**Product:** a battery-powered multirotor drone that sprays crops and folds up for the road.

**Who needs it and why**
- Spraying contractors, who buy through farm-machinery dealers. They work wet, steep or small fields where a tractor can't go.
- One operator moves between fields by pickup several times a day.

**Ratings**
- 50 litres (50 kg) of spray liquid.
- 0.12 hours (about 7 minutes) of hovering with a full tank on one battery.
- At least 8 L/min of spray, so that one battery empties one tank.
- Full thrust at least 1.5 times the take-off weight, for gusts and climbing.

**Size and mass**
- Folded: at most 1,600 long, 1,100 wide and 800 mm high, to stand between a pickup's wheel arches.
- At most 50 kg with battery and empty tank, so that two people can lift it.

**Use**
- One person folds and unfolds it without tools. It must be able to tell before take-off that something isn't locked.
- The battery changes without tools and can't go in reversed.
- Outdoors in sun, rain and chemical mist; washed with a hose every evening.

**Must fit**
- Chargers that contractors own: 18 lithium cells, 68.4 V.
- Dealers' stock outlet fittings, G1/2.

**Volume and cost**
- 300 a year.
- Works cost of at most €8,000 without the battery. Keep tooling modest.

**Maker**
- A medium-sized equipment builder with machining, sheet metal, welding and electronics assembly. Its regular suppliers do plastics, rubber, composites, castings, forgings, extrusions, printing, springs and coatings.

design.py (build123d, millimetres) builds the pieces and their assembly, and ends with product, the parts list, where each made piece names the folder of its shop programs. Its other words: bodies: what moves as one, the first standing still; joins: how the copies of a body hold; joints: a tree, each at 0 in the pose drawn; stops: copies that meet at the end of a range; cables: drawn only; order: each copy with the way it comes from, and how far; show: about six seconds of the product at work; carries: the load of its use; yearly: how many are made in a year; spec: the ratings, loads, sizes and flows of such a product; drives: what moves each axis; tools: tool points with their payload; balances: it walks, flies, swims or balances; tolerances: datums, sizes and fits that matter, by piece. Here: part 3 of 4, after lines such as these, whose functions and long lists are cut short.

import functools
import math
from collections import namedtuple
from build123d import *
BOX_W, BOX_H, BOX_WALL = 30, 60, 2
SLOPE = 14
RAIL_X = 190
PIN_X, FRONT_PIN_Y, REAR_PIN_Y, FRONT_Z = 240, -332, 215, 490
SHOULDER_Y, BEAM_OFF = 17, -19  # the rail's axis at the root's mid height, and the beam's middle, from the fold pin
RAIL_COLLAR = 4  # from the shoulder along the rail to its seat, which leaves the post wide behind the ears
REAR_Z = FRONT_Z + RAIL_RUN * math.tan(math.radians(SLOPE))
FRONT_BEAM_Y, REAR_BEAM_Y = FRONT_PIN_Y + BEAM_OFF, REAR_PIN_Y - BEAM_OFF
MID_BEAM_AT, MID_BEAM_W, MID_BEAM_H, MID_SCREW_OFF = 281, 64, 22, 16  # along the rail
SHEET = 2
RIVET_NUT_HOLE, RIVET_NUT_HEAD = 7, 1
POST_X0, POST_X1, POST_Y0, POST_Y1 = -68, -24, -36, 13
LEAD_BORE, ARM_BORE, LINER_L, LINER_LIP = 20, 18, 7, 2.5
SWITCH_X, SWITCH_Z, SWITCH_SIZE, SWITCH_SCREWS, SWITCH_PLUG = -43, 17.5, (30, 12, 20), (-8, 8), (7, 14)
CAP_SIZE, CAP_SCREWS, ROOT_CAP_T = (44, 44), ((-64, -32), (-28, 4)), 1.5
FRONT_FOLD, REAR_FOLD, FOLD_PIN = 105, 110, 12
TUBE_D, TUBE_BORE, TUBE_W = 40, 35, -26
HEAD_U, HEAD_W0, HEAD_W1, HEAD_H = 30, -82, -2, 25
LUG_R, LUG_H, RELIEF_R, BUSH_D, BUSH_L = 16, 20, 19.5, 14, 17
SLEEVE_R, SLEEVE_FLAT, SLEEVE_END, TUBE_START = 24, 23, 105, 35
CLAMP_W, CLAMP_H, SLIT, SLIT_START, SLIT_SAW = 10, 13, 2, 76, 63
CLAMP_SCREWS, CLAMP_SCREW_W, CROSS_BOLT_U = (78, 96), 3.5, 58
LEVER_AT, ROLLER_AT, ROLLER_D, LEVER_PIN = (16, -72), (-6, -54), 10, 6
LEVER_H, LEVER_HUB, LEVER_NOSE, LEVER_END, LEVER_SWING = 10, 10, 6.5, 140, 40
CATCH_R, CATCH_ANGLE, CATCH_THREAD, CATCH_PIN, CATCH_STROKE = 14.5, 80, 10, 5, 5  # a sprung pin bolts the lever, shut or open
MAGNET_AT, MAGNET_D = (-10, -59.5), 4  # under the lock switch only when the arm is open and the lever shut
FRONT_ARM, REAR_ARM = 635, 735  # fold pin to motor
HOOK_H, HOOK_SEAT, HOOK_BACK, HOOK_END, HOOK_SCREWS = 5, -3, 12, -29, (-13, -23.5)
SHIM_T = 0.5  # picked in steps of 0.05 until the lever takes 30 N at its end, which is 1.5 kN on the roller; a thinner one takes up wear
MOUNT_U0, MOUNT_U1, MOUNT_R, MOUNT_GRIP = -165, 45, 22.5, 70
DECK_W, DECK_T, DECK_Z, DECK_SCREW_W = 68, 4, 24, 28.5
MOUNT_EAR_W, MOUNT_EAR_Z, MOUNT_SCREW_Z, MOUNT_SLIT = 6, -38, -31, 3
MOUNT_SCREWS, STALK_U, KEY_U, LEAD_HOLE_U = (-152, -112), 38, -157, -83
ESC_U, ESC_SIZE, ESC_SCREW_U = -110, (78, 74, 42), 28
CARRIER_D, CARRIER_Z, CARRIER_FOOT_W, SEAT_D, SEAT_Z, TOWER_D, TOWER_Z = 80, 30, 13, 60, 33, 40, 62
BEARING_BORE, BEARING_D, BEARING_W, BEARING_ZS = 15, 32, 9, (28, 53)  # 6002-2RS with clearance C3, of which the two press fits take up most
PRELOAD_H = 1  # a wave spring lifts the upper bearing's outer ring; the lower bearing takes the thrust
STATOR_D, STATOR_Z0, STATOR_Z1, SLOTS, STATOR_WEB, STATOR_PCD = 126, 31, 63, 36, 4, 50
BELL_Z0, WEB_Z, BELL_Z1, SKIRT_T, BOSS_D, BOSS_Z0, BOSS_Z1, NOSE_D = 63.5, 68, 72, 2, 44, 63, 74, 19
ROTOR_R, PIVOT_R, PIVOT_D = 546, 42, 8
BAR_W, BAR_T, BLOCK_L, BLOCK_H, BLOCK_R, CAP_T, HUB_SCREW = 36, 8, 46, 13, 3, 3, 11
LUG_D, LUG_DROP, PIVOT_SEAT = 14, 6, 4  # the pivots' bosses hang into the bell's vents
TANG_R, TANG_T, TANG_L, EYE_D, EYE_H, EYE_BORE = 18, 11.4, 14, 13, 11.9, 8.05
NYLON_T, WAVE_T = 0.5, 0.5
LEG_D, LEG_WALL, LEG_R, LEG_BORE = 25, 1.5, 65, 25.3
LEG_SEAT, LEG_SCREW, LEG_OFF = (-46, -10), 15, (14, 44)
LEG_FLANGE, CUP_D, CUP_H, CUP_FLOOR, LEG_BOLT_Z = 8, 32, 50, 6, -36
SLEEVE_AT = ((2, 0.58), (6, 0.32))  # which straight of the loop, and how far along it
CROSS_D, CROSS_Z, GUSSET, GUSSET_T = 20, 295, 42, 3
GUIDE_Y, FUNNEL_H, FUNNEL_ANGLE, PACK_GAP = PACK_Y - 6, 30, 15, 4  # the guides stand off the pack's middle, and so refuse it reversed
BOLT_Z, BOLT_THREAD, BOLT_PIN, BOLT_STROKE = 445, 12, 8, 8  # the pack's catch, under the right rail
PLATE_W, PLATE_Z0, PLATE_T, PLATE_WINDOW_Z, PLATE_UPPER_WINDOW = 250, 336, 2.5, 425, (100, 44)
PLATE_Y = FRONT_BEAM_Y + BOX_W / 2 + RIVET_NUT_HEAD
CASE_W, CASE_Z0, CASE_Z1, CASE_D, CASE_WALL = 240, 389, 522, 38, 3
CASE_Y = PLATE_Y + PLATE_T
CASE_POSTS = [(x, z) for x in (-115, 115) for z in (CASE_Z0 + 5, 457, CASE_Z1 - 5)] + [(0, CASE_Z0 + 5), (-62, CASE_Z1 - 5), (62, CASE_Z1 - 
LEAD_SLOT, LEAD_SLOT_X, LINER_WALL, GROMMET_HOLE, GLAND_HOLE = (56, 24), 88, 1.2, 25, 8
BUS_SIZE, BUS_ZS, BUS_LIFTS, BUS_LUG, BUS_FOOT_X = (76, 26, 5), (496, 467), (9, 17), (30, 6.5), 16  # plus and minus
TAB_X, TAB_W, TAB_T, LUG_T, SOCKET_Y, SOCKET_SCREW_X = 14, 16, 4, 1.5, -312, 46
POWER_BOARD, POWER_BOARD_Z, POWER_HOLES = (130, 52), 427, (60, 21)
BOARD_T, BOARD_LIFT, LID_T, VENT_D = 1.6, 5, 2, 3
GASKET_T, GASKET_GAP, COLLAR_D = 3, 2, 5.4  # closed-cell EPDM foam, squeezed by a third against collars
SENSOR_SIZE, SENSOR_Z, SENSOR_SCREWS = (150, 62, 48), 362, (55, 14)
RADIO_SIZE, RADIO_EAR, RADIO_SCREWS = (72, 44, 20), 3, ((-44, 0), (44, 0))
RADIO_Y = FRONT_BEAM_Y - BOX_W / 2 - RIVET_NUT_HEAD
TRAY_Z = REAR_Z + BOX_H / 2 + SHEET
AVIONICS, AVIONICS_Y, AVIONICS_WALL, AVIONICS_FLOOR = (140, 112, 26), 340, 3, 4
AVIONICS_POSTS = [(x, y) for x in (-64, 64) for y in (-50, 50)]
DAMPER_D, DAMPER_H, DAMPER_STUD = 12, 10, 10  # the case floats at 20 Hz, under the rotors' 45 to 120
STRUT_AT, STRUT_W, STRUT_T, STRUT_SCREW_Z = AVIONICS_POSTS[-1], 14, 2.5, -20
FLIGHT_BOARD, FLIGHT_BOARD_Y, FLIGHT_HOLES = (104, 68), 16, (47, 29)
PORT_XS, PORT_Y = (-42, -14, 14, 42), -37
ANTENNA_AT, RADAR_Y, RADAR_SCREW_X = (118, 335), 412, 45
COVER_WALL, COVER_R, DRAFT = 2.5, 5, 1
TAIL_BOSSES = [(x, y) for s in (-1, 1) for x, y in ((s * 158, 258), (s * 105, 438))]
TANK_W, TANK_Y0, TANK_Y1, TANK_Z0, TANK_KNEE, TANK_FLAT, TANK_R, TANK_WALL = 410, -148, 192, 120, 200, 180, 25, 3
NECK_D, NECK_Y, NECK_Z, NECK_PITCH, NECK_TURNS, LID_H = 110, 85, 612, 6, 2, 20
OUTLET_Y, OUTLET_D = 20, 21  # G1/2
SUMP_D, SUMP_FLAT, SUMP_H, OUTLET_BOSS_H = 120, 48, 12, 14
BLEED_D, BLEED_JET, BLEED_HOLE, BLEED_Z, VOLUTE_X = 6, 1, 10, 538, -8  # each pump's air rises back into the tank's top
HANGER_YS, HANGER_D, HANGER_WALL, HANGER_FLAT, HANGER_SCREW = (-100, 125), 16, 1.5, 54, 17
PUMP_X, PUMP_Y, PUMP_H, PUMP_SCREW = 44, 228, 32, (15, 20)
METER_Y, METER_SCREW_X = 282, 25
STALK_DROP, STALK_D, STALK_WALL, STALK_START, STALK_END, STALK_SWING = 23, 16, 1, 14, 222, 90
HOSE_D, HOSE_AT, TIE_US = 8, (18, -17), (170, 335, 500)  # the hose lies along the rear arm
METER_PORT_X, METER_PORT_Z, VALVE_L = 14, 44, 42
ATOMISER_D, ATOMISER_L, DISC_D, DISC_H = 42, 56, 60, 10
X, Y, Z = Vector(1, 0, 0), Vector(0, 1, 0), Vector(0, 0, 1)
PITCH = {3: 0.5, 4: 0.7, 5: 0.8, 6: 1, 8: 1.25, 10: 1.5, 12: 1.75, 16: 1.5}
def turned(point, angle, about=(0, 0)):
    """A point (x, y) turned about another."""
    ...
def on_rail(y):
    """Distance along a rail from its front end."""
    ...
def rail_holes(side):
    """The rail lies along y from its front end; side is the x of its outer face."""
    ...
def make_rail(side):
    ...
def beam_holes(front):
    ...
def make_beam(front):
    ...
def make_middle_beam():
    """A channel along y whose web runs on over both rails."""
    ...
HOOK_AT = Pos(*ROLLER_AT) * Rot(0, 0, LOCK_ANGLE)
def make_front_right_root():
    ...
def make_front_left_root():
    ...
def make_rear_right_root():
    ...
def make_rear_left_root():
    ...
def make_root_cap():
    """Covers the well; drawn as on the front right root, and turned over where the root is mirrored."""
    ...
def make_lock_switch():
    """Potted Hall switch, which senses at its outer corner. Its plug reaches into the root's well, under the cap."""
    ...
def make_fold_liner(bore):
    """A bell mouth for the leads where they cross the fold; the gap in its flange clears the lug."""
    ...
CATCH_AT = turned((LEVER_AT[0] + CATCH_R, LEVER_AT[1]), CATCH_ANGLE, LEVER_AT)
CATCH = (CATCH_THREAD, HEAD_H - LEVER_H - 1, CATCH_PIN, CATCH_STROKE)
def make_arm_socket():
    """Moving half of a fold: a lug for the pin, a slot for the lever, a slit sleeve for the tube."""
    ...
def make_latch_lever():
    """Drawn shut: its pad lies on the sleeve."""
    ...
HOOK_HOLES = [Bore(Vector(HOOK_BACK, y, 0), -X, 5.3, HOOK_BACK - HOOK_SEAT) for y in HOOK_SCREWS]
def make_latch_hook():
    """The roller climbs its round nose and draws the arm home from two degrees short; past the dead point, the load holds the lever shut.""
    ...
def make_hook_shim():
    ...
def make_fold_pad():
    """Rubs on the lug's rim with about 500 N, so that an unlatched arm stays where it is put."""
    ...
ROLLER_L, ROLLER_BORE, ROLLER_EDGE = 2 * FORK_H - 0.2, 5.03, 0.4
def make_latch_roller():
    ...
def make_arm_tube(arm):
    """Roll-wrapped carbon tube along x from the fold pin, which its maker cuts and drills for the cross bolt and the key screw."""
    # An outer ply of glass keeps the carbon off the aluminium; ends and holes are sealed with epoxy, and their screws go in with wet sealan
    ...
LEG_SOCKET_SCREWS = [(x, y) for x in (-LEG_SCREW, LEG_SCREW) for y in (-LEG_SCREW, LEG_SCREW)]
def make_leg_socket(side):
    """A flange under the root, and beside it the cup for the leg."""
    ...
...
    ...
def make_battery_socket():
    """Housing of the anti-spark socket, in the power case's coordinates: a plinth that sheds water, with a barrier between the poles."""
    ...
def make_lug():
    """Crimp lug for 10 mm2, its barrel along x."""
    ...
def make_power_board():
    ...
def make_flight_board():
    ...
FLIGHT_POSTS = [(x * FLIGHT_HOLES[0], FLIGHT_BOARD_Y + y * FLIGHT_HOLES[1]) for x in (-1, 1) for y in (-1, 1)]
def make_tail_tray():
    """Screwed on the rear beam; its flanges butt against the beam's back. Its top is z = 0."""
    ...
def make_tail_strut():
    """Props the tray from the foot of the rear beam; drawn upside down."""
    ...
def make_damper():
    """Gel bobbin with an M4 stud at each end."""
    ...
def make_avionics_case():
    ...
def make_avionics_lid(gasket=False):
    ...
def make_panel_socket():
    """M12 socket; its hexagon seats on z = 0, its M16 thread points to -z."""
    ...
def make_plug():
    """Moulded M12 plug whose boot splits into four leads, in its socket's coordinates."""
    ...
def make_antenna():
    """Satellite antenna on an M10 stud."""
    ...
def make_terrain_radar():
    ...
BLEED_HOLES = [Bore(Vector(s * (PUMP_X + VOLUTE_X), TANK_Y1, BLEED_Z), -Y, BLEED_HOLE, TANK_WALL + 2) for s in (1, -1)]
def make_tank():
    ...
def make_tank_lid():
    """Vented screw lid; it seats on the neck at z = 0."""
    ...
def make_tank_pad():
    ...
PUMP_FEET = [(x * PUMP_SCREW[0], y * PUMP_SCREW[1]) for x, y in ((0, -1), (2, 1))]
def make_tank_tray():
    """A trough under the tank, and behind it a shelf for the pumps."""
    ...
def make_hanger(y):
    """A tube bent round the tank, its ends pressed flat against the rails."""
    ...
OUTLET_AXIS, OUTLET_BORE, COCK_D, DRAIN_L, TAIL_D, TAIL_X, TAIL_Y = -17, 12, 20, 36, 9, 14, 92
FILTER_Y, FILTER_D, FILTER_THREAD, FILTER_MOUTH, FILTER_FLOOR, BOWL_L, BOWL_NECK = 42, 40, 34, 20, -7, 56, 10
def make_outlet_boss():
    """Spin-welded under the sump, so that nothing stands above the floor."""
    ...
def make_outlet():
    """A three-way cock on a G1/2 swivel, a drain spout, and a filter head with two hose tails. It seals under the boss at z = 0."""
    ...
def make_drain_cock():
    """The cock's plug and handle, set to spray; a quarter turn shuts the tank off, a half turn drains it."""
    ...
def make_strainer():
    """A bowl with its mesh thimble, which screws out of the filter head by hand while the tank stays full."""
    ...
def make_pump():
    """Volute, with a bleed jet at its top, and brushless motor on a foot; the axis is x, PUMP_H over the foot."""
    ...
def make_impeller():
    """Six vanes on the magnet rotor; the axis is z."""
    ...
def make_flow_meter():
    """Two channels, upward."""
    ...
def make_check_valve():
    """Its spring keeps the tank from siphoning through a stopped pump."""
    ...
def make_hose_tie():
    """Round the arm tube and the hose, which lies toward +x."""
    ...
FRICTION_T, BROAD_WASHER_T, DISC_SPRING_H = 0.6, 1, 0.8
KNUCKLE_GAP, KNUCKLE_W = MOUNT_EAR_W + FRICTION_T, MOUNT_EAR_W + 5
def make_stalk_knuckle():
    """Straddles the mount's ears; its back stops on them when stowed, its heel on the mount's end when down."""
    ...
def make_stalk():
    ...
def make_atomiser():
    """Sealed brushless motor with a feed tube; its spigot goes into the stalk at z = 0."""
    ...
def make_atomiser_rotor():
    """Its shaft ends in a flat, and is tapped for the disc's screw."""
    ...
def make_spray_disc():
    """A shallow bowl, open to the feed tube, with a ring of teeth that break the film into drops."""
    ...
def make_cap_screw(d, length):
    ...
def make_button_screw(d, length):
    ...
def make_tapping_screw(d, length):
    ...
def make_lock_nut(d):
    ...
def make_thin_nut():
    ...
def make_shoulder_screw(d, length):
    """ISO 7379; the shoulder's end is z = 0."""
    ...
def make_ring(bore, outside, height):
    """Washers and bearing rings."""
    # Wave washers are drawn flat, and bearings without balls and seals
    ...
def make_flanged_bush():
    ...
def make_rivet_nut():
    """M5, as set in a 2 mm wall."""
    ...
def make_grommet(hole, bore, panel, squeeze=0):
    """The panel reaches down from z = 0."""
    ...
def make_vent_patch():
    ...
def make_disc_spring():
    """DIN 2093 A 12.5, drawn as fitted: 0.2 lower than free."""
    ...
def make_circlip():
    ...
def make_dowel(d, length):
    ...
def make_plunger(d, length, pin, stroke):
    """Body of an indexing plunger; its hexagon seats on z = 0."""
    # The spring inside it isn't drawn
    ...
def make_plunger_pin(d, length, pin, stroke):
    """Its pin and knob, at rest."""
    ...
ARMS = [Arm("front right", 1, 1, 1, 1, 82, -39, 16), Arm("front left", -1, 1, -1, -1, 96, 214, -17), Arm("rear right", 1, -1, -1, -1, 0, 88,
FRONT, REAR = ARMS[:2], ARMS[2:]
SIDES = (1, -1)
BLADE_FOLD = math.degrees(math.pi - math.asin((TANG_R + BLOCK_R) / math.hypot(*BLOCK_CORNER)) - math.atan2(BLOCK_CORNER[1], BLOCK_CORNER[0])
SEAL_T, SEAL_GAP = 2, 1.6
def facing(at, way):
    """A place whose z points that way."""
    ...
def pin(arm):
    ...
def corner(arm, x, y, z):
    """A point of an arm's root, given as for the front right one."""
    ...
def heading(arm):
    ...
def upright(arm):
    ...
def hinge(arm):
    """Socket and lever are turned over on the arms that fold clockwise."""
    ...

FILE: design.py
def lever(arm):
    return hinge(arm) * Pos(*LEVER_AT) * Rot(0, 0, -LEVER_SWING * bool(arm.fold)) * Pos(-LEVER_AT[0], -LEVER_AT[1])


def hook(arm):
    return hinge(arm) * Rot(0, 0, -arm.fold) * HOOK_AT


def tube(arm):
    return upright(arm) * Pos(0, arm.hand * TUBE_W)


def motor(arm):
    return tube(arm) * Pos(FRONT_ARM if arm.end > 0 else REAR_ARM, 0)


def rotor(arm):
    return motor(arm) * Rot(0, 0, arm.hub - heading(arm))


def pivot(arm, k):
    return rotor(arm) * Rot(0, 0, 180 * k) * Pos(PIVOT_R, 0, BOSS_Z1 + BAR_T)


def blade(arm, k):
    return pivot(arm, k) * Pos(0, 0, NYLON_T + EYE_H / 2) * Rot(0, 0, arm.lag * (1 - 2 * k))


def knuckle(arm):
    return motor(arm) * Pos(STALK_U, 0, MOUNT_SCREW_Z)


def atomiser(arm):
    return knuckle(arm) * Pos(-STALK_END, 0, -STALK_DROP) * Rot(0, -90, 0) * Rot(0, 0, 90 - 90 * arm.side)


def rail(side):
    return Pos(side * RAIL_X, FRONT_PIN_Y + SHOULDER_Y, FRONT_Z) * Rot(SLOPE, 0, 0) * Pos(0, RAIL_COLLAR, 0)


def pump(side):
    return Pos(side * PUMP_X, PUMP_Y, TANK_Z0) * Rot(0, 0, 90 - 90 * side)


def impeller(side):
    return pump(side) * Pos(0, 0, PUMP_H) * Rot(0, 90, 0)


def leg_seat(arm):
    return corner(arm, *LEG_SEAT, -BOX_H / 2)


def leg_bolt(arm):
    return leg_seat(arm) + Vector(arm.side * LEG_OFF[0], LEG_OFF[1], LEG_BOLT_Z)


def foot(side, straight, share):
    a, b = loop_corners(side)[straight:straight + 2]
    return facing(a + (b - a) * share, b - a)


def gusset(side):
    x = CROSS_END.X + CROSS_D / 2 * math.tan(math.radians(LEG_SPLAY)) - LEG_D / 2 / math.cos(math.radians(LEG_SPLAY))
    return CROSS_PLANE.location * Rot(0, 90 - 90 * side, 0) * Pos(x, -CROSS_D / 2, -GUSSET_T / 2)


def over(base, hole, lift=0):
    """The place of a screw or rivet nut at a hole's mouth."""
    return base * facing(hole.at - hole.along * lift, -hole.along)


FRONT_BEAM, REAR_BEAM = Pos(0, FRONT_BEAM_Y, FRONT_Z), Pos(0, REAR_BEAM_Y, REAR_Z)

MID_BEAM = rail(0) * Pos(0, MID_BEAM_AT, BOX_H / 2 + RIVET_NUT_HEAD) * Rot(0, 0, 90)
PLATE, CASE = (Plane((0, y, 0), x_dir=-X, z_dir=Y).location for y in (PLATE_Y, CASE_Y))
BUSBARS = [CASE * Pos(0, z, CASE_WALL + lift) * Rot(0, 0, 180 * k) for k, (z, lift) in enumerate(zip(BUS_ZS, BUS_LIFTS))]
POWER_BOARD_AT = CASE * Pos(0, POWER_BOARD_Z, CASE_WALL + BOARD_LIFT + 3)
PACK_CATCH_AT = facing((GUIDE_BACK, GUIDE_Y, BOLT_Z), X)
AVIONICS_AT = Pos(0, AVIONICS_Y, TRAY_Z + DAMPER_H)
OUTLET_AT = Pos(0, OUTLET_Y, TANK_Z0 - SUMP_H - OUTLET_BOSS_H - SEAL_GAP)
OVER = Rot(180, 0, 0)
RAIL_BOLT_HOLES, HANGER_HOLES, GUIDE_NUT_HOLES, MID_HOLES = ([(rail(s), h) for s in SIDES for h in rail_holes(s)[a:b]] for a, b in ((0, 4), (4, 8), (8, 10), (10, 12)))
CANOPY_HOLES, CASE_HOLES, RADIO_HOLES = beam_holes(True)[10:14], beam_holes(True)[14:18], beam_holes(True)[18:]
GROMMET_HOLES, STRUT_HOLES = beam_holes(False)[10:12], beam_holes(False)[12:]

places = {
    "Right rail": [rail(1)], "Left rail": [rail(-1)], "Front beam": [FRONT_BEAM], "Rear beam": [REAR_BEAM], "Middle beam": [MID_BEAM],
    "Front right root": [Pos(pin(ARMS[0]))], "Front left root": [Pos(pin(ARMS[1])) * Rot(0, 180, 0)],
    "Rear right root": [Pos(pin(ARMS[2])) * OVER], "Rear left root": [Pos(pin(ARMS[3])) * Rot(0, 0, 180)],
    "Root cap": [Plane(corner(a, 0, 0, (BOX_H + ROOT_CAP_T) / 2), x_dir=X * a.side, z_dir=Z * a.hand).location for a in ARMS],
    "Root cap screw, thread lock": [Pos(corner(a, x, y, BOX_H / 2 + ROOT_CAP_T)) for a in ARMS for x, y in CAP_SCREWS],
    "Lock switch": [Plane(corner(a, SWITCH_X, POST_Y0, SWITCH_Z), x_dir=X * a.side, z_dir=Y * -a.end).location for a in ARMS],
    "Switch screw, thread lock": [facing(corner(a, SWITCH_X + x, POST_Y0 - SWITCH_SIZE[2], SWITCH_Z), Y * -a.end) for a in ARMS for x in SWITCH_SCREWS],
    "Rail rivet nut": [over(b, h) for b, h in HANGER_HOLES + GUIDE_NUT_HOLES + MID_HOLES],
    "Beam rivet nut": [over(FRONT_BEAM, h) for h in CANOPY_HOLES + CASE_HOLES + RADIO_HOLES] + [over(REAR_BEAM, h) for h in STRUT_HOLES],
    "Beam screw, thread lock": [over(b, h, SHEET * (b is REAR_BEAM and h.along.Z < 0)) for b in (FRONT_BEAM, REAR_BEAM) for h in beam_holes(False)[:8]],
    "Rail bolt": [over(b, h) for b, h in RAIL_BOLT_HOLES],
    "Rail nut": [over(b, h, -BOX_W) * OVER for b, h in RAIL_BOLT_HOLES],
    "Middle beam screw, thread lock": [over(b, h, RIVET_NUT_HEAD + SHEET) for b, h in MID_HOLES],
    "Right leg socket": [Pos(leg_seat(a)) for a in ARMS[0::2]], "Left leg socket": [Pos(leg_seat(a)) for a in ARMS[1::2]],
    "Leg socket screw, thread lock": [Pos(leg_seat(a) + Vector(x, y, -LEG_FLANGE)) * OVER for a in ARMS for x, y in LEG_SOCKET_SCREWS],
    "Leg bolt": [facing(leg_bolt(a) + X * a.side * (CUP_D / 2 - 1), X * a.side) for a in ARMS],
    "Leg nut": [facing(leg_bolt(a) - X * a.side * (CUP_D / 2 - 1), X * -a.side) for a in ARMS],
    "Right landing loop": [Pos()], "Left landing loop": [Pos()], "Cross tube": [CROSS_PLANE.location], "Gusset": [gusset(s) for s in SIDES],
    "Foot sleeve": [foot(s, *at) for s in SIDES for at in SLEEVE_AT],
    # folds
    "Arm socket": [hinge(a) for a in ARMS],
    "Fold bush": [hinge(a) * Rot(180 * k, 0, 0) * Pos(0, 0, LUG_H) for a in ARMS for k in (0, 1)],
    "Fold pin": [upright(a) * Pos(0, 0, -BOX_H / 2) for a in ARMS],
    "Fold nut": [upright(a) * Pos(0, 0, -BOX_H / 2) * OVER for a in ARMS],
    "Latch lever": [lever(a) for a in ARMS],
    "Latch roller": [lever(a) * Pos(*ROLLER_AT, -ROLLER_L / 2) for a in ARMS],
    "Roller pin": [lever(a) * Pos(*ROLLER_AT, -LEVER_H) for a in ARMS],
    "Lever pin": [upright(a) * Pos(LEVER_AT[0], a.hand * LEVER_AT[1], -HEAD_H) for a in ARMS],
    "Lever nut": [upright(a) * Pos(LEVER_AT[0], a.hand * LEVER_AT[1], -HEAD_H) * OVER for a in ARMS],
    "Lever catch": [hinge(a) * Pos(*CATCH_AT, HEAD_H) for a in ARMS], "Lever catch pin": [hinge(a) * Pos(*CATCH_AT, HEAD_H) for a in ARMS],
    "Lever magnet": [lever(a) * Pos(*MAGNET_AT) * Rot(90 - 90 * a.hand, 0, 0) * Pos(0, 0, LEVER_H - MAGNET_D) for a in ARMS],
    "Latch hook": [hook(a) for a in ARMS],
    "Hook shim": [hook(a) * Pos(HOOK_SEAT - SHIM_T, 0) * Rot(0, 90, 0) for a in ARMS],
    "Hook screw, thread lock": [over(hook(a), h) for a in ARMS for h in HOOK_HOLES],
    "Root liner": [Plane(corner(a, POST_X1, BEAM_OFF, 0), x_dir=Y * a.end, z_dir=X * a.side).location for a in ARMS],
    "Socket liner": [hinge(a) * Plane(Y * TUBE_W, x_dir=Y, z_dir=-X).location for a in ARMS],
    "Fold friction pad": [Plane(corner(a, POST_X1, 0, 0), x_dir=Y, z_dir=X * a.side).location for a in ARMS],
    "Front arm tube": [tube(a) for a in FRONT], "Rear arm tube": [tube(a) for a in REAR],
    "Sleeve screw, thread lock": [hinge(a) * Pos(u, CLAMP_SCREW_W, CLAMP_H) for a in ARMS for u in CLAMP_SCREWS],
    "Cross bolt": [tube(a) * Pos(CROSS_BOLT_U, 0, SLEEVE_FLAT) for a in ARMS],
    "Cross bolt nut": [tube(a) * Pos(CROSS_BOLT_U, 0, -SLEEVE_FLAT) * OVER for a in ARMS],
    # motors
    "Motor mount": [motor(a) for a in ARMS],
    "Key screw, thread lock": [motor(a) * Pos(KEY_U, 0, DECK_Z) for a in ARMS],
    "Mount screw": [motor(a) * facing((u, MOUNT_EAR_W, MOUNT_SCREW_Z), Y) for a in ARMS for u in MOUNT_SCREWS + (STALK_U,) * (a.end > 0)],
    "Mount nut": [motor(a) * facing((u, -MOUNT_EAR_W, MOUNT_SCREW_Z), -Y) for a in ARMS for u in MOUNT_SCREWS + (STALK_U,) * (a.end > 0)],
    "Speed controller": [motor(a) * Pos(ESC_U, 0, DECK_Z) for a in ARMS],
    "Controller screw, thread lock": [motor(a) * Pos(ESC_U + u, w, DECK_Z - DECK_T) * OVER for a in ARMS for u, w in ESC_SCREWS],
    "Arm lamp": [motor(a) * facing(X * MOUNT_U1, X) for a in ARMS],
    "Stator carrier": [motor(a) for a in ARMS],
    "Carrier screw, thread lock": [motor(a) * Pos(u, w, DECK_Z - DECK_T) * OVER for a in ARMS for u, w in CARRIER_SCREWS],
    "Motor stator": [motor(a) for a in ARMS],
    "Stator screw, thread lock": [motor(a) * Pos(x, y, SEAT_Z + STATOR_WEB) for a in ARMS for x, y in STATOR_SCREWS],
    "Bearing outer ring": [motor(a) * Pos(0, 0, z) for a in ARMS for z in BEARING_ZS],
    "Bearing inner ring": [motor(a) * Pos(0, 0, z) for a in ARMS for z in BEARING_ZS],
    "Bearing wave spring": [motor(a) * Pos(0, 0, BEARING_ZS[1] - PRELOAD_H) for a in ARMS],
    "Motor bell": [rotor(a) for a in ARMS], "Magnet ring": [rotor(a) for a in ARMS], "Rotor shaft": [rotor(a) for a in ARMS],
    "Shaft circlip": [rotor(a) * Pos(0, 0, BEARING_ZS[0] - 0.02) for a in ARMS],
    # propellers
    "Hub bar": [rotor(a) * Pos(0, 0, BOSS_Z1) for a in ARMS],
    "Hub cap": [rotor(a) * Pos(0, 0, BOSS_Z1 + BAR_T + BLOCK_H) for a in ARMS],
    "Hub screw, thread lock": [rotor(a) * Pos(x, y, BOSS_Z1 + BAR_T + BLOCK_H + CAP_T) for a in ARMS for x, y in HUB_SCREWS],
    "Anticlockwise blade": [blade(a, k) for a in ARMS if a.spin > 0 for k in (0, 1)],
    "Clockwise blade": [blade(a, k) for a in ARMS if a.spin < 0 for k in (0, 1)],
    "Blade pivot screw": [pivot(a, k) * Pos(0, 0, -PIVOT_SEAT) for a in ARMS for k in (0, 1)],
    "Blade washer": [pivot(a, k) for a in ARMS for k in (0, 1)],
    "Blade wave washer": [pivot(a, k) * Pos(0, 0, (NYLON_T + EYE_H + BLOCK_H - WAVE_T) / 2) for a in ARMS for k in (0, 1)],
    # nose
    "Nose canopy": [Pos()],
    "Canopy screw": [over(FRONT_BEAM, h, RIVET_NUT_HEAD + COVER_WALL + WAVE_T) for h in CANOPY_HOLES],
    "Canopy washer": [over(FRONT_BEAM, h, RIVET_NUT_HEAD + COVER_WALL) for h in CANOPY_HOLES],
    "Battery": [Pos()],
    "Right battery guide": [Pos(0, GUIDE_Y)], "Left battery guide": [Pos(0, GUIDE_Y) * Rot(0, 0, 180)],
    "Guide screw, thread lock": [over(b, h, RIVET_NUT_HEAD + GUIDE_FOOT_T) for b, h in GUIDE_NUT_HOLES],
    "Battery catch": [PACK_CATCH_AT], "Battery catch pin": [PACK_CATCH_AT],
    "Nose plate": [PLATE],
    "Sensor head": [Plane((0, PLATE_Y, SENSOR_Z), x_dir=X, z_dir=-Y).location],
    "Sensor screw, thread lock": [PLATE * Pos(x * SENSOR_SCREWS[0], SENSOR_Z + y * SENSOR_SCREWS[1], PLATE_T) for x in SIDES for y in SIDES],
    "Radio link": [Plane((0, RADIO_Y, FRONT_Z), x_dir=X, z_dir=-Y).location],
    "Radio screw, thread lock": [over(FRONT_BEAM, h, RIVET_NUT_HEAD + RADIO_EAR) for h in RADIO_HOLES],
    "Power case": [CASE],
    "Case screw": [over(FRONT_BEAM, h, RIVET_NUT_HEAD + PLATE_T + CASE_WALL + WAVE_T) for h in CASE_HOLES],
    "Case washer": [over(FRONT_BEAM, h, RIVET_NUT_HEAD + PLATE_T + CASE_WALL) for h in CASE_HOLES],
    "Lead liner": [PLATE * Pos(s * LEAD_SLOT_X, FRONT_Z) for s in SIDES],
    "Beam grommet": [over(REAR_BEAM, h) for h in GROMMET_HOLES],
    "Case grommet": [over(CASE, CASE_GLANDS[0], -0.3)],
    "Busbar": BUSBARS,
    "Busbar screw": [b * Pos(x, y, BUS_SIZE[2]) for b in BUSBARS for x, y in BUS_FEET],
    "Cable lug": [b * Pos(x, y, BUS_SIZE[2]) * Rot(0, 0, 180 * (x < 0)) for b in BUSBARS for x, y in BUS_LUGS],
    "Lug screw": [b * Pos(x, y, BUS_SIZE[2] + LUG_T + WAVE_T) for b in BUSBARS for x, y in BUS_LUGS],
    "Battery socket": [CASE], "Plus contact": [CASE], "Minus contact": [CASE],
    "Tab screw": [b * Pos(x, y, BUS_SIZE[2] + TAB_T + WAVE_T) for b in BUSBARS for x, y in BUS_TABS],
    "Terminal washer": [b * Pos(x, y, BUS_SIZE[2] + t) for b in BUSBARS for spots, t in ((BUS_LUGS, LUG_T), (BUS_TABS, TAB_T)) for x, y in spots],
    "Socket screw": [Pos(s * SOCKET_SCREW_X, SOCKET_Y, CASE_Z1 + 3) for s in SIDES],
    "Socket nut": [Pos(s * SOCKET_SCREW_X, SOCKET_Y, CASE_Z1 - CASE_WALL - 0.38) * OVER for s in SIDES],
    "Power board": [POWER_BOARD_AT],
    "Power board screw": [POWER_BOARD_AT * Pos(x, y, BOARD_T) for x, y in POWER_POSTS],
    "Power gasket": [CASE * Pos(0, 0, CASE_D)], "Power lid": [CASE * Pos(0, 0, CASE_D + GASKET_GAP)],
    "Power lid screw": [CASE * Pos(x, y, CASE_D + GASKET_GAP + LID_T) for x, y in CASE_POSTS],
    # tail
    "Tail tray": [Pos(0, 0, TRAY_Z)], "Tail cover": [Pos()],
    "Tail cover screw": [Pos(x, y, TRAY_Z - SHEET) * OVER for x, y in TAIL_BOSSES],
    "Avionics case": [AVIONICS_AT],
    "Avionics damper": [AVIONICS_AT * Pos(x, y, -DAMPER_H) for x, y in AVIONICS_POSTS],
    "Damper nut": [Pos(x, AVIONICS_Y + y, TRAY_Z - SHEET - STRUT_T * (y > 0)) * OVER for x, y in AVIONICS_POSTS],
    "Tail strut": [Plane((s * STRUT_AT[0], AVIONICS_Y + STRUT_AT[1], TRAY_Z - SHEET), x_dir=-Y, z_dir=-Z).location for s in SIDES],
    "Strut screw, thread lock": [over(REAR_BEAM, h, RIVET_NUT_HEAD + STRUT_T) for h in STRUT_HOLES],
    "Flight board": [AVIONICS_AT * Pos(0, FLIGHT_BOARD_Y, AVIONICS_FLOOR + BOARD_LIFT)],
    "Flight board screw, thread lock": [AVIONICS_AT * Pos(x, y, AVIONICS_FLOOR + BOARD_LIFT + BOARD_T) for x, y in FLIGHT_POSTS],
    "Avionics gasket": [AVIONICS_AT * Pos(0, 0, AVIONICS[2])], "Avionics lid": [AVIONICS_AT * Pos(0, 0, AVIONICS[2] + GASKET_GAP)],
    "Avionics lid screw, thread lock": [AVIONICS_AT * Pos(x, y, AVIONICS[2] + GASKET_GAP + LID_T) for x, y in AVIONICS_POSTS],
    "Lid spacer": [AVIONICS_AT * Pos(x, y, AVIONICS[2]) for x, y in AVIONICS_POSTS],
    "Vent patch": [CASE * Pos(*CASE_VENT, CASE_D + GASKET_GAP + LID_T), AVIONICS_AT * Pos(0, 0, AVIONICS[2] + GASKET_GAP + LID_T)],
    "Panel socket": [AVIONICS_AT * Pos(x, PORT_Y) * OVER for x in PORT_XS], "Harness plug": [AVIONICS_AT * Pos(x, PORT_Y) * OVER for x in PORT_XS],
    "Satellite antenna": [Pos(s * ANTENNA_AT[0], ANTENNA_AT[1], TRAY_Z) for s in SIDES],
    "Antenna nut, thread lock": [Pos(s * ANTENNA_AT[0], ANTENNA_AT[1], TRAY_Z - SHEET) * OVER for s in SIDES],
    "Terrain radar": [Pos(0, RADAR_Y, TRAY_Z - SHEET)],
    "Radar screw, thread lock": [Pos(s * RADAR_SCREW_X, RADAR_Y, TRAY_Z) for s in SIDES],
    # spray kit
    "Tank": [Pos()], "Tank lid": [Pos(0, NECK_Y, NECK_Z)], "Tank tray": [Pos()],
    "Front hanger": [Pos(0, HANGER_YS[0])], "Rear hanger": [Pos(0, HANGER_YS[1])],
    "Tank pad": [rail(s) * Pos(-8 * s, on_rail(OUTLET_Y), -BOX_H / 2) for s in SIDES],
    "Cradle screw, thread lock": [over(b, h, RIVET_NUT_HEAD + 2 * HANGER_WALL) for b, h in HANGER_HOLES],
    "Outlet boss": [Pos(0, OUTLET_Y, TANK_Z0 - SUMP_H)], "Bleed grommet": [over(Pos(), h) for h in BLEED_HOLES],
    "Tank outlet": [OUTLET_AT], "Drain cock": [OUTLET_AT * Pos(0, 0, OUTLET_AXIS)], "Outlet seal": [OUTLET_AT], "Strainer": [OUTLET_AT * facing((FILTER_MOUTH, FILTER_Y, OUTLET_AXIS), X)],
    "Pump": [pump(s) for s in SIDES], "Pump impeller": [impeller(s) for s in SIDES],
    "Pump screw, thread lock": [pump(s) * Pos(x, y, -SHEET) * OVER for s in SIDES for x, y in PUMP_FEET],
    "Flow meter": [Pos(0, METER_Y, TANK_Z0)],
    "Check valve": [Pos(s * METER_PORT_X, METER_Y, TANK_Z0 + METER_PORT_Z) for s in SIDES],
    "Meter screw, thread lock": [Pos(s * METER_SCREW_X, METER_Y, TANK_Z0 - SHEET) * OVER for s in SIDES],
    "Stalk knuckle": [knuckle(a) for a in REAR],
    "Stalk pivot screw": [knuckle(a) * facing(Y * (KNUCKLE_W + BROAD_WASHER_T + DISC_SPRING_H), Y) for a in REAR],
    "Stalk spring": [knuckle(a) * facing(Y * (KNUCKLE_W + BROAD_WASHER_T), Y) for a in REAR],
    "Stalk washer": [knuckle(a) * facing(Y * s * KNUCKLE_W, Y * s) for a in REAR for s in SIDES],
    "Stalk nut": [knuckle(a) * facing(Y * -(KNUCKLE_W + BROAD_WASHER_T), -Y) for a in REAR],
    "Stalk friction washer": [knuckle(a) * facing(Y * s * MOUNT_EAR_W, Y * s) for a in REAR for s in SIDES],
    "Hose tie": [tube(a) * Plane(X * u, x_dir=(0, -a.hand * HOSE_AT[0], HOSE_AT[1]), z_dir=X).location for a in REAR for u in TIE_US],
    "Spray stalk": [knuckle(a) * Pos(-STALK_START, 0, -STALK_DROP) * Rot(0, -90, 0) for a in REAR],
    "Atomiser": [atomiser(a) for a in REAR], "Atomiser rotor": [atomiser(a) for a in REAR],
    "Spray disc": [atomiser(a) * Pos(0, 0, ATOMISER_L + 2) for a in REAR],
    "Disc screw, thread lock": [atomiser(a) * Pos(0, 0, ATOMISER_L + 2 + DISC_H) for a in REAR],
}


def copies(name, piece):
    return [place * piece for place in places[name]]


if __name__ == "__main__":
    assembly = Compound(children=[
        *copies("Right rail", make_rail(1)),  # Right rail
        *copies("Left rail", make_rail(-1)),  # Left rail
        *copies("Front beam", make_beam(True)),  # Front beam
        *copies("Rear beam", make_beam(False)),  # Rear beam
        *copies("Middle beam", make_middle_beam()),  # Middle beam
        *copies("Front right root", make_front_right_root()),  # Front right root
        *copies("Front left root", make_front_left_root()),  # Front left root
        *copies("Rear right root", make_rear_right_root()),  # Rear right root
        *copies("Rear left root", make_rear_left_root()),  # Rear left root
        *copies("Root cap", make_root_cap()),  # Root cap
        *copies("Root cap screw, thread lock", make_button_screw(3, 6)),  # Root cap screw, thread lock
        *copies("Lock switch", make_lock_switch()),  # Lock switch
        *copies("Switch screw, thread lock", make_cap_screw(3, 30)),  # Switch screw, thread lock
        *copies("Rail rivet nut", make_rivet_nut()),  # Rail rivet nut
        *copies("Beam rivet nut", make_rivet_nut()),  # Beam rivet nut
        *copies("Beam screw, thread lock", make_button_screw(5, 12)),  # Beam screw, thread lock
        *copies("Rail bolt", make_cap_screw(6, 40)),  # Rail bolt
        *copies("Rail nut", make_lock_nut(6)),  # Rail nut
        *copies("Middle beam screw, thread lock", make_button_screw(5, 16)),  # Middle beam screw, thread lock
        *copies("Right leg socket", make_leg_socket(1)),  # Right leg socket
        *copies("Left leg socket", make_leg_socket(-1)),  # Left leg socket
        *copies("Leg socket screw, thread lock", make_cap_screw(5, 16)),  # Leg socket screw, thread lock
        *copies("Leg bolt", make_cap_screw(5, 40)),  # Leg bolt
        *copies("Leg nut", make_lock_nut(5)),  # Leg nut
        *copies("Right landing loop", make_landing_loop(1)),  # Right landing loop
        *copies("Left landing loop", make_landing_loop(-1)),  # Left landing loop
        *copies("Cross tube", make_cross_tube()),  # Cross tube
        *copies("Gusset", make_gusset()),  # Gusset
        *copies("Foot sleeve", make_foot_sleeve()),  # Foot sleeve
        *copies("Arm socket", make_arm_socket()),  # Arm socket
        *copies("Fold bush", make_flanged_bush()),  # Fold bush
        *copies("Fold pin", make_shoulder_screw(12, 60)),  # Fold pin
        *copies("Fold nut", make_lock_nut(10)),  # Fold nut
        *copies("Latch lever", make_latch_lever()),  # Latch lever
        *copies("Latch roller", make_latch_roller()),  # Latch roller
        *copies("Roller pin", make_dowel(5, 20)),  # Roller pin
        *copies("Lever pin", make_shoulder_screw(6, 50)),  # Lever pin
        *copies("Lever nut", make_lock_nut(5)),  # Lever nut
        *copies("Lever catch", make_plunger(*CATCH)),  # Lever catch
        *copies("Lever catch pin", make_plunger_pin(*CATCH)),  # Lever catch pin
        *copies("Lever magnet", make_dowel(MAGNET_D, MAGNET_D)),  # Lever magnet
        *copies("Latch hook", make_latch_hook()),  # Latch hook
        *copies("Hook shim", make_hook_shim()),  # Hook shim
        *copies("Hook screw, thread lock", make_cap_screw(5, 25)),  # Hook screw, thread lock
        *copies("Root liner", make_fold_liner(LEAD_BORE)),  # Root liner
        *copies("Socket liner", make_fold_liner(ARM_BORE)),  # Socket liner
        *copies("Fold friction pad", make_fold_pad()),  # Fold friction pad
        *copies("Front arm tube", make_arm_tube(FRONT_ARM)),  # Front arm tube
        *copies("Rear arm tube", make_arm_tube(REAR_ARM)),  # Rear arm tube
        *copies("Sleeve screw, thread lock", make_cap_screw(5, 25)),  # Sleeve screw, thread lock
        *copies("Cross bolt", make_cap_screw(4, 55)),  # Cross bolt
        *copies("Cross bolt nut", make_lock_nut(4)),  # Cross bolt nut
        *copies("Motor mount", make_motor_mount()),  # Motor mount
        *copies("Key screw, thread lock", make_button_screw(5, 8)),  # Key screw, thread lock
        *copies("Mount screw", make_cap_screw(5, 20)),  # Mount screw
        *copies("Mount nut", make_lock_nut(5)),  # Mount nut
        *copies("Speed controller", make_controller()),  # Speed controller
        *copies("Controller screw, thread lock", make_cap_screw(4, 10)),  # Controller screw, thread lock
        *copies("Arm lamp", make_arm_lamp()),  # Arm lamp
        *copies("Stator carrier", make_stator_carrier()),  # Stator carrier
        *copies("Carrier screw, thread lock", make_cap_screw(5, 10)),  # Carrier screw, thread lock
        *copies("Motor stator", make_stator()),  # Motor stator
        *copies("Stator screw, thread lock", make_cap_screw(4, 12)),  # Stator screw, thread lock
        *copies("Bearing outer ring", make_ring(20.5, BEARING_D, BEARING_W)),  # Bearing outer ring
        *copies("Bearing inner ring", make_ring(BEARING_BORE, 20.4, BEARING_W)),  # Bearing inner ring
        *copies("Bearing wave spring", make_ring(26.5, 31.4, PRELOAD_H)),  # Bearing wave spring
        *copies("Motor bell", make_bell()),  # Motor bell
        *copies("Magnet ring", make_magnet_ring()),  # Magnet ring
        *copies("Rotor shaft", make_rotor_shaft()),  # Rotor shaft
        *copies("Shaft circlip", make_circlip()),  # Shaft circlip
        *copies("Hub bar", make_hub_bar()),  # Hub bar
        *copies("Hub cap", make_hub_cap()),  # Hub cap
        *copies("Hub screw, thread lock", make_cap_screw(5, 35)),  # Hub screw, thread lock
        *copies("Anticlockwise blade", make_blade(1)),  # Anticlockwise blade
        *copies("Clockwise blade", make_blade(-1)),  # Clockwise blade
        *copies("Blade pivot screw", make_shoulder_screw(PIVOT_D, PIVOT_SEAT + BLOCK_H + CAP_T)),  # Blade pivot screw
        *copies("Blade washer", make_ring(8.4, 20, NYLON_T)),  # Blade washer
        *copies("Blade wave washer", make_ring(8.4, EYE_D, WAVE_T)),  # Blade wave washer
        *copies("Nose canopy", make_nose_canopy()),  # Nose canopy
        *copies("Canopy screw", make_button_screw(5, 16)),  # Canopy screw
        *copies("Canopy washer", make_ring(5.3, 10, WAVE_T)),  # Canopy washer
        *copies("Battery", make_battery()),  # Battery
        *copies("Right battery guide", make_battery_guide(1)),  # Right battery guide
        *copies("Left battery guide", make_battery_guide(-1)),  # Left battery guide
        *copies("Guide screw, thread lock", make_button_screw(5, 16)),  # Guide screw, thread lock
        *copies("Battery catch", make_plunger(*PACK_CATCH)),  # Battery catch
        *copies("Battery catch pin", make_plunger_pin(*PACK_CATCH)),  # Battery catch pin
        *copies("Nose plate", make_nose_plate()),  # Nose plate
        *copies("Sensor head", make_sensor_head()),  # Sensor head
        *copies("Sensor screw, thread lock", make_button_screw(4, 10)),  # Sensor screw, thread lock
        *copies("Radio link", make_radio_link()),  # Radio link
        *copies("Radio screw, thread lock", make_button_screw(5, 16)),  # Radio screw, thread lock
        *copies("Power case", make_power_case()),  # Power case
        *copies("Case screw", make_button_screw(5, 20)),  # Case screw
        *copies("Case washer", make_ring(5.3, 10, WAVE_T)),  # Case washer
        *copies("Lead liner", make_lead_liner()),  # Lead liner
        *copies("Beam grommet", make_grommet(GROMMET_HOLE, 19, BOX_WALL)),  # Beam grommet
        *copies("Case grommet", make_grommet(GLAND_HOLE, 3, CASE_WALL, 0.45)),  # Case grommet
        *copies("Busbar", make_busbar()),  # Busbar
        *copies("Busbar screw", make_tapping_screw(3.5, 13)),  # Busbar screw
        *copies("Cable lug", make_lug()),  # Cable lug
        *copies("Lug screw", make_button_screw(5, 8)),  # Lug screw
        *copies("Battery socket", make_battery_socket()),  # Battery socket
        *copies("Plus contact", make_contact(0)),  # Plus contact
        *copies("Minus contact", make_contact(1)),  # Minus contact
        *copies("Tab screw", make_button_screw(5, 10)),  # Tab screw
        *copies("Terminal washer", make_ring(5.3, 10, WAVE_T)),  # Terminal washer
        *copies("Socket screw", make_button_screw(4, 12)),  # Socket screw
        *copies("Socket nut", make_lock_nut(4)),  # Socket nut
        *copies("Power board", make_power_board()),  # Power board
        *copies("Power board screw", make_tapping_screw(2.9, 9.5)),  # Power board screw
        *copies("Power gasket", make_power_lid(gasket=True)),  # Power gasket
        *copies("Power lid", make_power_lid()),  # Power lid
        *copies("Power lid screw", make_tapping_screw(3.5, 13)),  # Power lid screw
        *copies("Tail tray", make_tail_tray()),  # Tail tray

        *copies("Tail cover", make_tail_cover()),  # Tail cover
        *copies("Tail cover screw", make_tapping_screw(4.2, 16)),  # Tail cover screw
        *copies("Avionics case", make_avionics_case()),  # Avionics case
        *copies("Avionics damper", make_damper()),  # Avionics damper
        *copies("Damper nut", make_lock_nut(4)),  # Damper nut
        *copies("Tail strut", make_tail_strut()),  # Tail strut
        *copies("Strut screw, thread lock", make_button_screw(5, 16)),  # Strut screw, thread lock
        *copies("Flight board", make_flight_board()),  # Flight board
        *copies("Flight board screw, thread lock", make_button_screw(3, 6)),  # Flight board screw, thread lock
        *copies("Avionics gasket", make_avionics_lid(gasket=True)),  # Avionics gasket
        *copies("Avionics lid", make_avionics_lid()),  # Avionics lid
        *copies("Avionics lid screw, thread lock", make_button_screw(3, 10)),  # Avionics lid screw, thread lock
        *copies("Lid spacer", make_ring(3.2, 6, GASKET_GAP)),  # Lid spacer
        *copies("Vent patch", make_vent_patch()),  # Vent patch
        *copies("Panel socket", make_panel_socket()),  # Panel socket
        *copies("Harness plug", make_plug()),  # Harness plug
        *copies("Satellite antenna", make_antenna()),  # Satellite antenna
        *copies("Antenna nut, thread lock", make_thin_nut()),  # Antenna nut, thread lock
        *copies("Terrain radar", make_terrain_radar()),  # Terrain radar
        *copies("Radar screw, thread lock", make_button_screw(4, 10)),  # Radar screw, thread lock
        *copies("Tank", make_tank()),  # Tank
        *copies("Tank lid", make_tank_lid()),  # Tank lid
        *copies("Tank tray", make_tank_tray()),  # Tank tray
        *copies("Front hanger", make_hanger(HANGER_YS[0])),  # Front hanger
        *copies("Rear hanger", make_hanger(HANGER_YS[1])),  # Rear hanger
        *copies("Tank pad", make_tank_pad()),  # Tank pad
        *copies("Cradle screw, thread lock", make_button_screw(5, 16)),  # Cradle screw, thread lock
        *copies("Tank outlet", make_outlet()),  # Tank outlet
        *copies("Drain cock", make_drain_cock()),  # Drain cock
        *copies("Outlet seal", make_ring(OUTLET_D + 0.2, 32, SEAL_T)),  # Outlet seal
        *copies("Outlet boss", make_outlet_boss()),  # Outlet boss
        *copies("Bleed grommet", make_grommet(BLEED_HOLE, BLEED_D, TANK_WALL, 0.4)),  # Bleed grommet
        *copies("Strainer", make_strainer()),  # Strainer
        *copies("Pump", make_pump()),  # Pump
        *copies("Pump impeller", make_impeller()),  # Pump impeller
        *copies("Pump screw, thread lock", make_button_screw(4, 8)),  # Pump screw, thread lock
        *copies("Flow meter", make_flow_meter()),  # Flow meter
        *copies("Check valve", make_check_valve()),  # Check valve
        *copies("Meter screw, thread lock", make_button_screw(4, 8)),  # Meter screw, thread lock
        *copies("Stalk knuckle", make_stalk_knuckle()),  # Stalk knuckle
        *copies("Stalk pivot screw", make_cap_screw(5, 35)),  # Stalk pivot screw
        *copies("Stalk nut", make_lock_nut(5)),  # Stalk nut
        *copies("Stalk friction washer", make_ring(5.3, 14, FRICTION_T)),  # Stalk friction washer
        *copies("Stalk washer", make_ring(5.3, 15, BROAD_WASHER_T)),  # Stalk washer
        *copies("Stalk spring", make_disc_spring()),  # Stalk spring
        *copies("Hose tie", make_hose_tie()),  # Hose tie
        *copies("Spray stalk", make_stalk()),  # Spray stalk
        *copies("Atomiser", make_atomiser()),  # Atomiser
        *copies("Atomiser rotor", make_atomiser_rotor()),  # Atomiser rotor
        *copies("Spray disc", make_spray_disc()),  # Spray disc
        *copies("Disc screw, thread lock", make_cap_screw(3, 8)),  # Disc screw, thread lock
    ])

# ---------------------------------------------------------------- the product

ANODISED, GREY_ANODISED, POWDER, BLACK, CARBON = "#23262c anodised", "#8a94a3 anodised", "#24272c paint", "black plastic", "#1d1f23 plastic"
BLUE, BLADE, STEEL, NATURAL, PALE = "#62b0e4 plastic", "#33373d plastic", "stainless steel", "clear", "#c4c8d0 paint"


def made(folder, material, finish, **more):
    return {"folder": folder, "material": material, "finish": finish, **more}


def bought(name, grams, finish, **more):
    return {"bought": name, "grams": grams, "finish": finish, **more}


def stainless(name):
    return {"bought": name, "finish": STEEL, "material": "stainless steel 304"}


def thread(male, d, start, end, pitch=None):
    return {"male": male, "d": d, "pitch": pitch or PITCH[d], "from": start, "to": end}


def every(*names):
    return [f"{name}-{k + 1}" for name in names for k in range(len(places[name]))]


def of(arm, *names):
    """The copies of these pieces that belong to one arm."""
    found = []
    for name in names:
        if name in ("Mount screw", "Mount nut"):
            owners = [a for a in ARMS for _ in range(3 if a.end > 0 else 2)]
        else:
            group = {"Front arm tube": FRONT, "Anticlockwise blade": ARMS[0::3], "Clockwise blade": ARMS[1:3]}.get(name, REAR if name in ON_REAR_ARMS else ARMS)
            owners = [a for a in group for _ in range(len(places[name]) // len(group))]
        found += [copy for copy, owner in zip(every(name), owners) if owner is arm]
    return found


def one(arm, name):
    return of(arm, name)[0]


def root(arm):
    return f"{arm.name.capitalize()} root-1"


def arm_tube(arm):
    return of(arm, "Front arm tube", "Rear arm tube")[0]


def blades(arm):
    return of(arm, "Anticlockwise blade", "Clockwise blade")


def point(place, *at):
    return [round(v, 3) for v in (place * Pos(*at)).position]


def way(place, along):
    return [round(v, 5) for v in (place * Pos(along)).position - place.position]


def put(names, along=Z, travel=60, **more):
    """Steps that bring copies in from a direction given in their own coordinates; those that come the same way share a step."""
    steps = {}
    for copy in [names] if isinstance(names, str) else names:
        name, _, number = copy.rpartition("-")
        steps.setdefault(tuple(way(places[name][int(number) - 1], along)), []).append(copy)
    return [{"put": group, "from": list(direction), "travel": travel, **more} for direction, group in steps.items()]


def unit(names, direction, travel=60):
    return [{"put": names, "from": list(direction), "travel": travel}]


def group(name, first, steps, direction, travel):
    return [{"group": name, "steps": [{"put": first}, *steps]}, *unit(["@" + name], direction, travel)]


ON_REAR_ARMS = ("Rear arm tube", "Stalk knuckle", "Stalk pivot screw", "Stalk nut", "Stalk friction washer", "Stalk washer", "Stalk spring", "Hose tie", "Spray stalk", "Atomiser", "Atomiser rotor", "Spray disc", "Disc screw, thread lock")
ON_ARM = ("Arm socket", "Fold bush", "Lever pin", "Lever nut", "Lever catch", "Socket liner", "Front arm tube", "Rear arm tube", "Sleeve screw, thread lock", "Cross bolt", "Cross bolt nut", "Motor mount", "Key screw, thread lock",
          "Mount screw", "Mount nut", "Speed controller", "Controller screw, thread lock", "Arm lamp", "Stator carrier", "Carrier screw, thread lock", "Motor stator", "Stator screw, thread lock", "Bearing outer ring", "Bearing wave spring",
          "Stalk pivot screw", "Stalk nut", "Stalk friction washer", "Stalk washer", "Stalk spring", "Hose tie")
ON_ROTOR = ("Motor bell", "Magnet ring", "Rotor shaft", "Bearing inner ring", "Shaft circlip", "Hub bar", "Hub cap", "Hub screw, thread lock", "Blade pivot screw", "Blade washer", "Blade wave washer")
SIDE_NAMES = {1: "right", -1: "left"}


def opened(arm):
    return {f"{arm.name} fold": -arm.fold} if arm.fold else {}


def straight(arm):
    return {f"{arm.name} blade {k + 1}": -arm.lag * (1 - 2 * k) for k in (0, 1)}


def stowed(arm, outward=False):
    """The hub bar across the arm, both blades along it."""
    turn = (heading(arm) + 90 + 180 * outward - arm.hub + 180) % 360 - 180
    return {f"{arm.name} rotor": turn * arm.spin, **{f"{arm.name} blade {k + 1}": (90 - arm.lag) * (1 - 2 * k) for k in (0, 1)}}


bodies, joints, stops, drives, joins = {"frame": []}, [], [], [], []
for a in ARMS:
    n, front = a.name, FRONT[a.side < 0]
    socket, latch, bar = one(a, "Arm socket"), one(a, "Latch lever"), one(a, "Hub bar")
    swung, fold = LEVER_SWING * bool(a.fold), FRONT_FOLD if a.end > 0 else REAR_FOLD
    bodies |= {f"{n} arm": of(a, *ON_ARM), f"{n} lever": of(a, "Latch lever", "Latch roller", "Roller pin", "Lever magnet"), f"{n} catch": of(a, "Lever catch pin"), f"{n} rotor": of(a, *ON_ROTOR)}
    clear = stowed(a) if a.fold else {f"{n} catch": CATCH_STROKE, f"{n} latch": LEVER_SWING, **opened(front), **stowed(front, outward=True), **stowed(a)}
    joints += [  # the roller holds an open arm, the pad a folded one
        {"name": f"{n} fold", "type": "hinge", "on": "frame", "moves": f"{n} arm", "at": list(pin(a)), "axis": [0, 0, a.hand], "range": [-a.fold, fold - a.fold], "after": clear,
         "holds_by": [one(a, "Fold friction pad"), socket] if a.fold else of(a, "Latch roller", "Latch hook")},
        {"name": f"{n} latch", "type": "hinge", "on": f"{n} arm", "moves": f"{n} lever", "at": point(hinge(a), *LEVER_AT), "axis": [0, 0, -a.hand], "range": [-swung, LEVER_SWING - swung],
         "after": {**opened(a), f"{n} catch": CATCH_STROKE}, "holds_by": [one(a, "Lever catch pin"), latch]},
        {"name": f"{n} catch", "type": "slide", "on": f"{n} arm", "moves": f"{n} catch", "at": point(hinge(a), *CATCH_AT, HEAD_H), "axis": [0, 0, a.hand], "range": [0, CATCH_STROKE],
         "holds_by": of(a, "Lever catch pin", "Lever catch")},
        {"name": f"{n} rotor", "type": "hinge", "on": f"{n} arm", "moves": f"{n} rotor", "at": point(motor(a), 0, 0, TOWER_Z), "axis": [0, 0, a.spin], "after": {**opened(a), **straight(a)}},
    ]
    stops += [{"joint": f"{n} fold", "at": at, "between": [socket, root(a)]} for at in (-a.fold, fold - a.fold)]
    stops += [{"joint": f"{n} latch", "at": at, "between": [latch, socket]} for at in (-swung, LEVER_SWING - swung)]
    drives.append({"joint": f"{n} rotor", "by": of(a, "Motor stator", "Magnet ring"), "rated": 17.5, "peak": 30, "speed": 3750 * 6})
    for k, copy in enumerate(blades(a)):
        lag, name = a.lag * (1 - 2 * k), f"{n} blade {k + 1}"
        bodies[name] = [copy]
        joints.append({"name": name, "type": "hinge", "on": f"{n} rotor", "moves": name, "at": point(blade(a, k), 0, 0, 0), "axis": [0, 0, 1], "range": [-BLADE_FOLD - lag, BLADE_FOLD - lag],
                       "after": opened(a), "holds_by": [of(a, "Blade wave washer")[k], copy]})
        stops += [{"joint": name, "at": s * BLADE_FOLD - lag, "between": [copy, bar]} for s in SIDES]
    joins += [[bush, socket, "press"] for bush in of(a, "Fold bush")]
    # The lower bearing's outer ring, the shaft in its bell and the roller's pin also get retaining compound
    joins.append([one(a, "Bearing outer ring"), one(a, "Stator carrier"), "press"])
    joins += [[ring, one(a, "Rotor shaft"), "press"] for ring in of(a, "Bearing inner ring")]
    joins += [[one(a, "Roller pin"), latch, "press"], [socket, arm_tube(a), "clamp"], [one(a, "Motor mount"), arm_tube(a), "clamp"], [one(a, "Arm lamp"), one(a, "Motor mount"), "clamp"],
              [one(a, "Rotor shaft"), one(a, "Motor bell"), "press"], [one(a, "Magnet ring"), one(a, "Motor bell"), "glue"],
              [one(a, "Shaft circlip"), one(a, "Rotor shaft"), "snap"], [one(a, "Lever magnet"), latch, "glue"], [one(a, "Socket liner"), socket, "glue"]]
    joins += [[root(a), other, "glue"] for other in (*of(a, "Root liner", "Fold friction pad"), "Front beam-1" if a.end > 0 else "Rear beam-1", f"{SIDE_NAMES[a.side].capitalize()} rail-1")]
for k, a in enumerate(REAR):
    n, i = SIDE_NAMES[a.side], k + 1
    bodies |= {f"{n} stalk": of(a, "Stalk knuckle", "Spray stalk", "Atomiser"), f"{n} disc": of(a, "Atomiser rotor", "Spray disc", "Disc screw, thread lock"), f"{n} impeller": [f"Pump impeller-{i}"]}
    joints += [
        {"name": f"{n} stalk", "type": "hinge", "on": f"{a.name} arm", "moves": f"{n} stalk", "at": point(knuckle(a), 0, 0, 0), "axis": way(knuckle(a), -Y), "range": [0, STALK_SWING],
         "holds_by": [one(a, "Stalk friction washer"), f"Stalk knuckle-{i}"]},
        {"name": f"{n} disc", "type": "hinge", "on": f"{n} stalk", "moves": f"{n} disc", "at": point(atomiser(a), 0, 0, ATOMISER_L), "axis": way(atomiser(a), Z)},
        {"name": f"{n} pump", "type": "hinge", "on": "frame", "moves": f"{n} impeller", "at": point(impeller(a.side), 0, 0, 55), "axis": way(impeller(a.side), Z)},
    ]
    stops += [{"joint": f"{n} stalk", "at": at, "between": [f"Stalk knuckle-{i}", one(a, "Motor mount")]} for at in (0, STALK_SWING)]
    drives += [{"joint": f"{n} disc", "by": [f"Atomiser-{i}", f"Atomiser rotor-{i}"], "rated": 0.12, "peak": 0.25, "speed": 12000 * 6},
               {"joint": f"{n} pump", "by": [f"Pump-{i}", f"Pump impeller-{i}"], "rated": 0.11, "peak": 0.3, "speed": 6000 * 6}]
    loop, name = f"{n.capitalize()} landing loop-1", n.capitalize()
    joins += [[f"Spray stalk-{i}", f"Stalk knuckle-{i}", "glue"], [f"Atomiser-{i}", f"Spray stalk-{i}", "glue"], ["Cross tube-1", loop, "weld"], [f"Gusset-{i}", loop, "weld"], [f"Gusset-{i}", "Cross tube-1", "weld"],
              [f"Tank pad-{i}", f"{name} rail-1", "glue"], ["Battery-1", f"{name} battery guide-1", "rests"], *([sleeve, loop, "glue"] for sleeve in every("Foot sleeve")[2 * k:2 * k + 2]),
              *([nut, f"{name} rail-1", "crimp"] for nut, place in zip(every("Rail rivet nut"), places["Rail rivet nut"]) if place.position.X * a.side > 0),
              *([tie, arm_tube(a), "tie"] for tie in of(a, "Hose tie"))]
# Rivet nuts are drawn as set, without the bulge behind the wall
beam_nuts = every("Beam rivet nut")
front_nuts, rear_nuts = beam_nuts[:-len(STRUT_HOLES)], beam_nuts[-len(STRUT_HOLES):]
joins += [[nut, beam, "crimp"] for beam, nuts in (("Front beam-1", front_nuts), ("Rear beam-1", rear_nuts)) for nut in nuts]
joins += [[hanger, "Tank tray-1", "weld"] for hanger in every("Front hanger", "Rear hanger")]
joins += [["Outlet boss-1", "Tank-1", "weld"], ["Vent patch-1", "Power lid-1", "glue"], ["Vent patch-2", "Avionics lid-1", "glue"]]
bodies |= {"drain cock": ["Drain cock-1"], "tank lid": ["Tank lid-1"], "battery catch": ["Battery catch pin-1"]}
joints.append({"name": "battery catch", "type": "slide", "on": "frame", "moves": "battery catch", "at": point(PACK_CATCH_AT, 0, 0, 0), "axis": [1, 0, 0], "range": [0, BOLT_STROKE],
               "holds_by": every("Battery catch pin", "Battery catch")})
joints.append({"name": "filler", "type": "screw", "on": "frame", "moves": "tank lid", "at": [0, NECK_Y, NECK_Z], "axis": [0, 0, 1], "pitch": NECK_PITCH, "range": [0, 360 * LID_H / NECK_PITCH], "comes_out": True})
stops.append({"joint": "filler", "at": 0, "between": ["Tank lid-1", "Tank-1"]})
# The cock's plug is held by the friction of its own seals, which aren't drawn
joints.append({"name": "drain", "type": "hinge", "on": "frame", "moves": "drain cock", "at": point(places["Drain cock"][0], 0, 0, 0), "axis": [0, 0, 1], "holds_by": ["Drain cock-1", "Tank outlet-1"]})


def arm_steps(a):
    """Builds an arm with its motor on the bench, and pins it to its root."""
    n, along = a.name, way(upright(a), X)
    rings = list(zip(of(a, "Bearing outer ring"), of(a, "Bearing inner ring")))
    # No press force crosses the balls: the upper bearing goes on the shaft first, and a sleeve backs the lower inner ring while the press lowers the bell
    bell = group(f"{n} bell", of(a, "Motor bell"), put(of(a, "Rotor shaft")) + put(of(a, "Magnet ring"), -Z) + unit(list(rings[1]), -Z), Z, 70)
    engine = unit(list(rings[0]), -Z) + put(of(a, "Bearing wave spring")) + put(of(a, "Motor stator")) + put(of(a, "Stator screw, thread lock")) + bell + put(of(a, "Shaft circlip"), -Z, 20)
    latch = put(of(a, "Latch roller"), -X, 30) + put(of(a, "Roller pin", "Lever magnet"), Z, 30)
    latch = group(f"{n} latch", of(a, "Latch lever"), latch, way(hinge(a), Vector(turned((0, -1), 30))), 60)
    if not a.fold:  # it goes in open, and is then shut
        latch[-1]["turn"] = {"at": point(hinge(a), *LEVER_AT), "axis": [0, 0, -a.hand], "angle": LEVER_SWING}
    latch += put(of(a, "Lever pin"), Z, 70) + put(of(a, "Lever nut"), Z, 20) + unit(of(a, "Lever catch", "Lever catch pin"), way(hinge(a), Z), 25)
    steps = (put(of(a, "Fold bush", "Socket liner"), Z, 20) + put(arm_tube(a), X, 90) + put(of(a, "Cross bolt")) + put(of(a, "Cross bolt nut", "Sleeve screw, thread lock"), Z, 30)
             + put(of(a, "Motor mount"), X, 90) + put(of(a, "Key screw, thread lock"), Z, 20) + put(of(a, "Arm lamp"), Z, 30) + put(of(a, "Mount screw"), Z, 25) + put(of(a, "Mount nut"), Z, 20)
             + put(of(a, "Speed controller")) + put(of(a, "Controller screw, thread lock"), Z, 20) + group(f"{n} motor", of(a, "Stator carrier"), engine, Z, 40) + put(of(a, "Carrier screw, thread lock"), Z, 20))
    if a.end < 0:
        stalk = put(of(a, "Spray stalk"), Z, 40) + unit(of(a, "Atomiser", "Atomiser rotor"), way(atomiser(a), Z), 30) + put(of(a, "Spray disc"), Z, 20) + put(of(a, "Disc screw, thread lock"), Z, 15)
        steps += group(f"{n} stalk", of(a, "Stalk knuckle"), stalk, -Z, 30) + unit(of(a, "Stalk friction washer"), along, 25) + put(of(a, "Stalk washer"), Z, 10) + put(of(a, "Stalk spring"), Z, 10)
        steps += [{"put": of(a, "Hose tie"), "in_place": "tied"}] + put(of(a, "Stalk pivot screw"), Z, 40) + put(of(a, "Stalk nut"), Z, 20)
    return group(f"{n} arm", of(a, "Arm socket"), steps, along if not a.fold else X * a.side, 80) + put(of(a, "Fold pin"), Z, 90) + put(of(a, "Fold nut"), Z, 25) + latch


def propeller_steps(a):
    return (put(of(a, "Hub bar"), Z, 8) + put(of(a, "Blade washer"), Z, 5) + put(blades(a), Z, 5) + put(of(a, "Blade wave washer"), Z, 5) + put(of(a, "Hub cap"), Z, 5)
            + put(of(a, "Hub screw, thread lock", "Blade pivot screw"), Z, 35))


# Cables are pulled in as frame and arms are joined, and hose ties are closed after their hose
UPHILL = way(rail(1), Y)
beam_screws = every("Beam screw, thread lock")
order = [
    {"put": ["Front beam-1"]}, *put(front_nuts, Z, 20), *unit(["Front right root-1"], X), *unit(["Front left root-1"], -X), *put(beam_screws[:8], Z, 20),
    *unit(["Right rail-1", "Left rail-1"], UPHILL), *put(every("Rail rivet nut"), Z, 20),
    *group("tail end", ["Rear beam-1"], put(rear_nuts, Z, 20) + unit(["Rear right root-1"], X) + unit(["Rear left root-1"], -X) + put(beam_screws[8::2], Z, 20), UPHILL, 60),
    *put(every("Rail bolt")), *put(every("Rail nut"), Z, 20), *unit(every("Root cap"), Z, 20),
    *(step for a in ARMS for step in unit(of(a, "Lock switch"), Y * -a.end, 20)), *put(every("Switch screw, thread lock", "Root cap screw, thread lock"), Z, 20),
    *put(every("Root liner", "Fold friction pad", "Hook shim"), Z, 10), *put(every("Latch hook"), X, 20), *put(every("Hook screw, thread lock"), Z, 30),
    *put("Middle beam-1"), *put(every("Middle beam screw, thread lock"), Z, 20), *put(every("Right battery guide", "Left battery guide"), -X, 30), *put(every("Guide screw, thread lock"), Z, 20),
    *unit(every("Battery catch", "Battery catch pin"), X), *put(every("Right leg socket", "Left leg socket"), -Z), *put(every("Leg socket screw, thread lock"), Z, 20), *put(every("Tank pad"), -Z, 10),
    *put(every("Lead liner", "Beam grommet", "Radio link"), Z, 10), *put(every("Radio screw, thread lock"), Z, 20),
    *group("nose plate", ["Nose plate-1"], put("Sensor head-1") + put(every("Sensor screw, thread lock"), Z, 20), Y, 20),
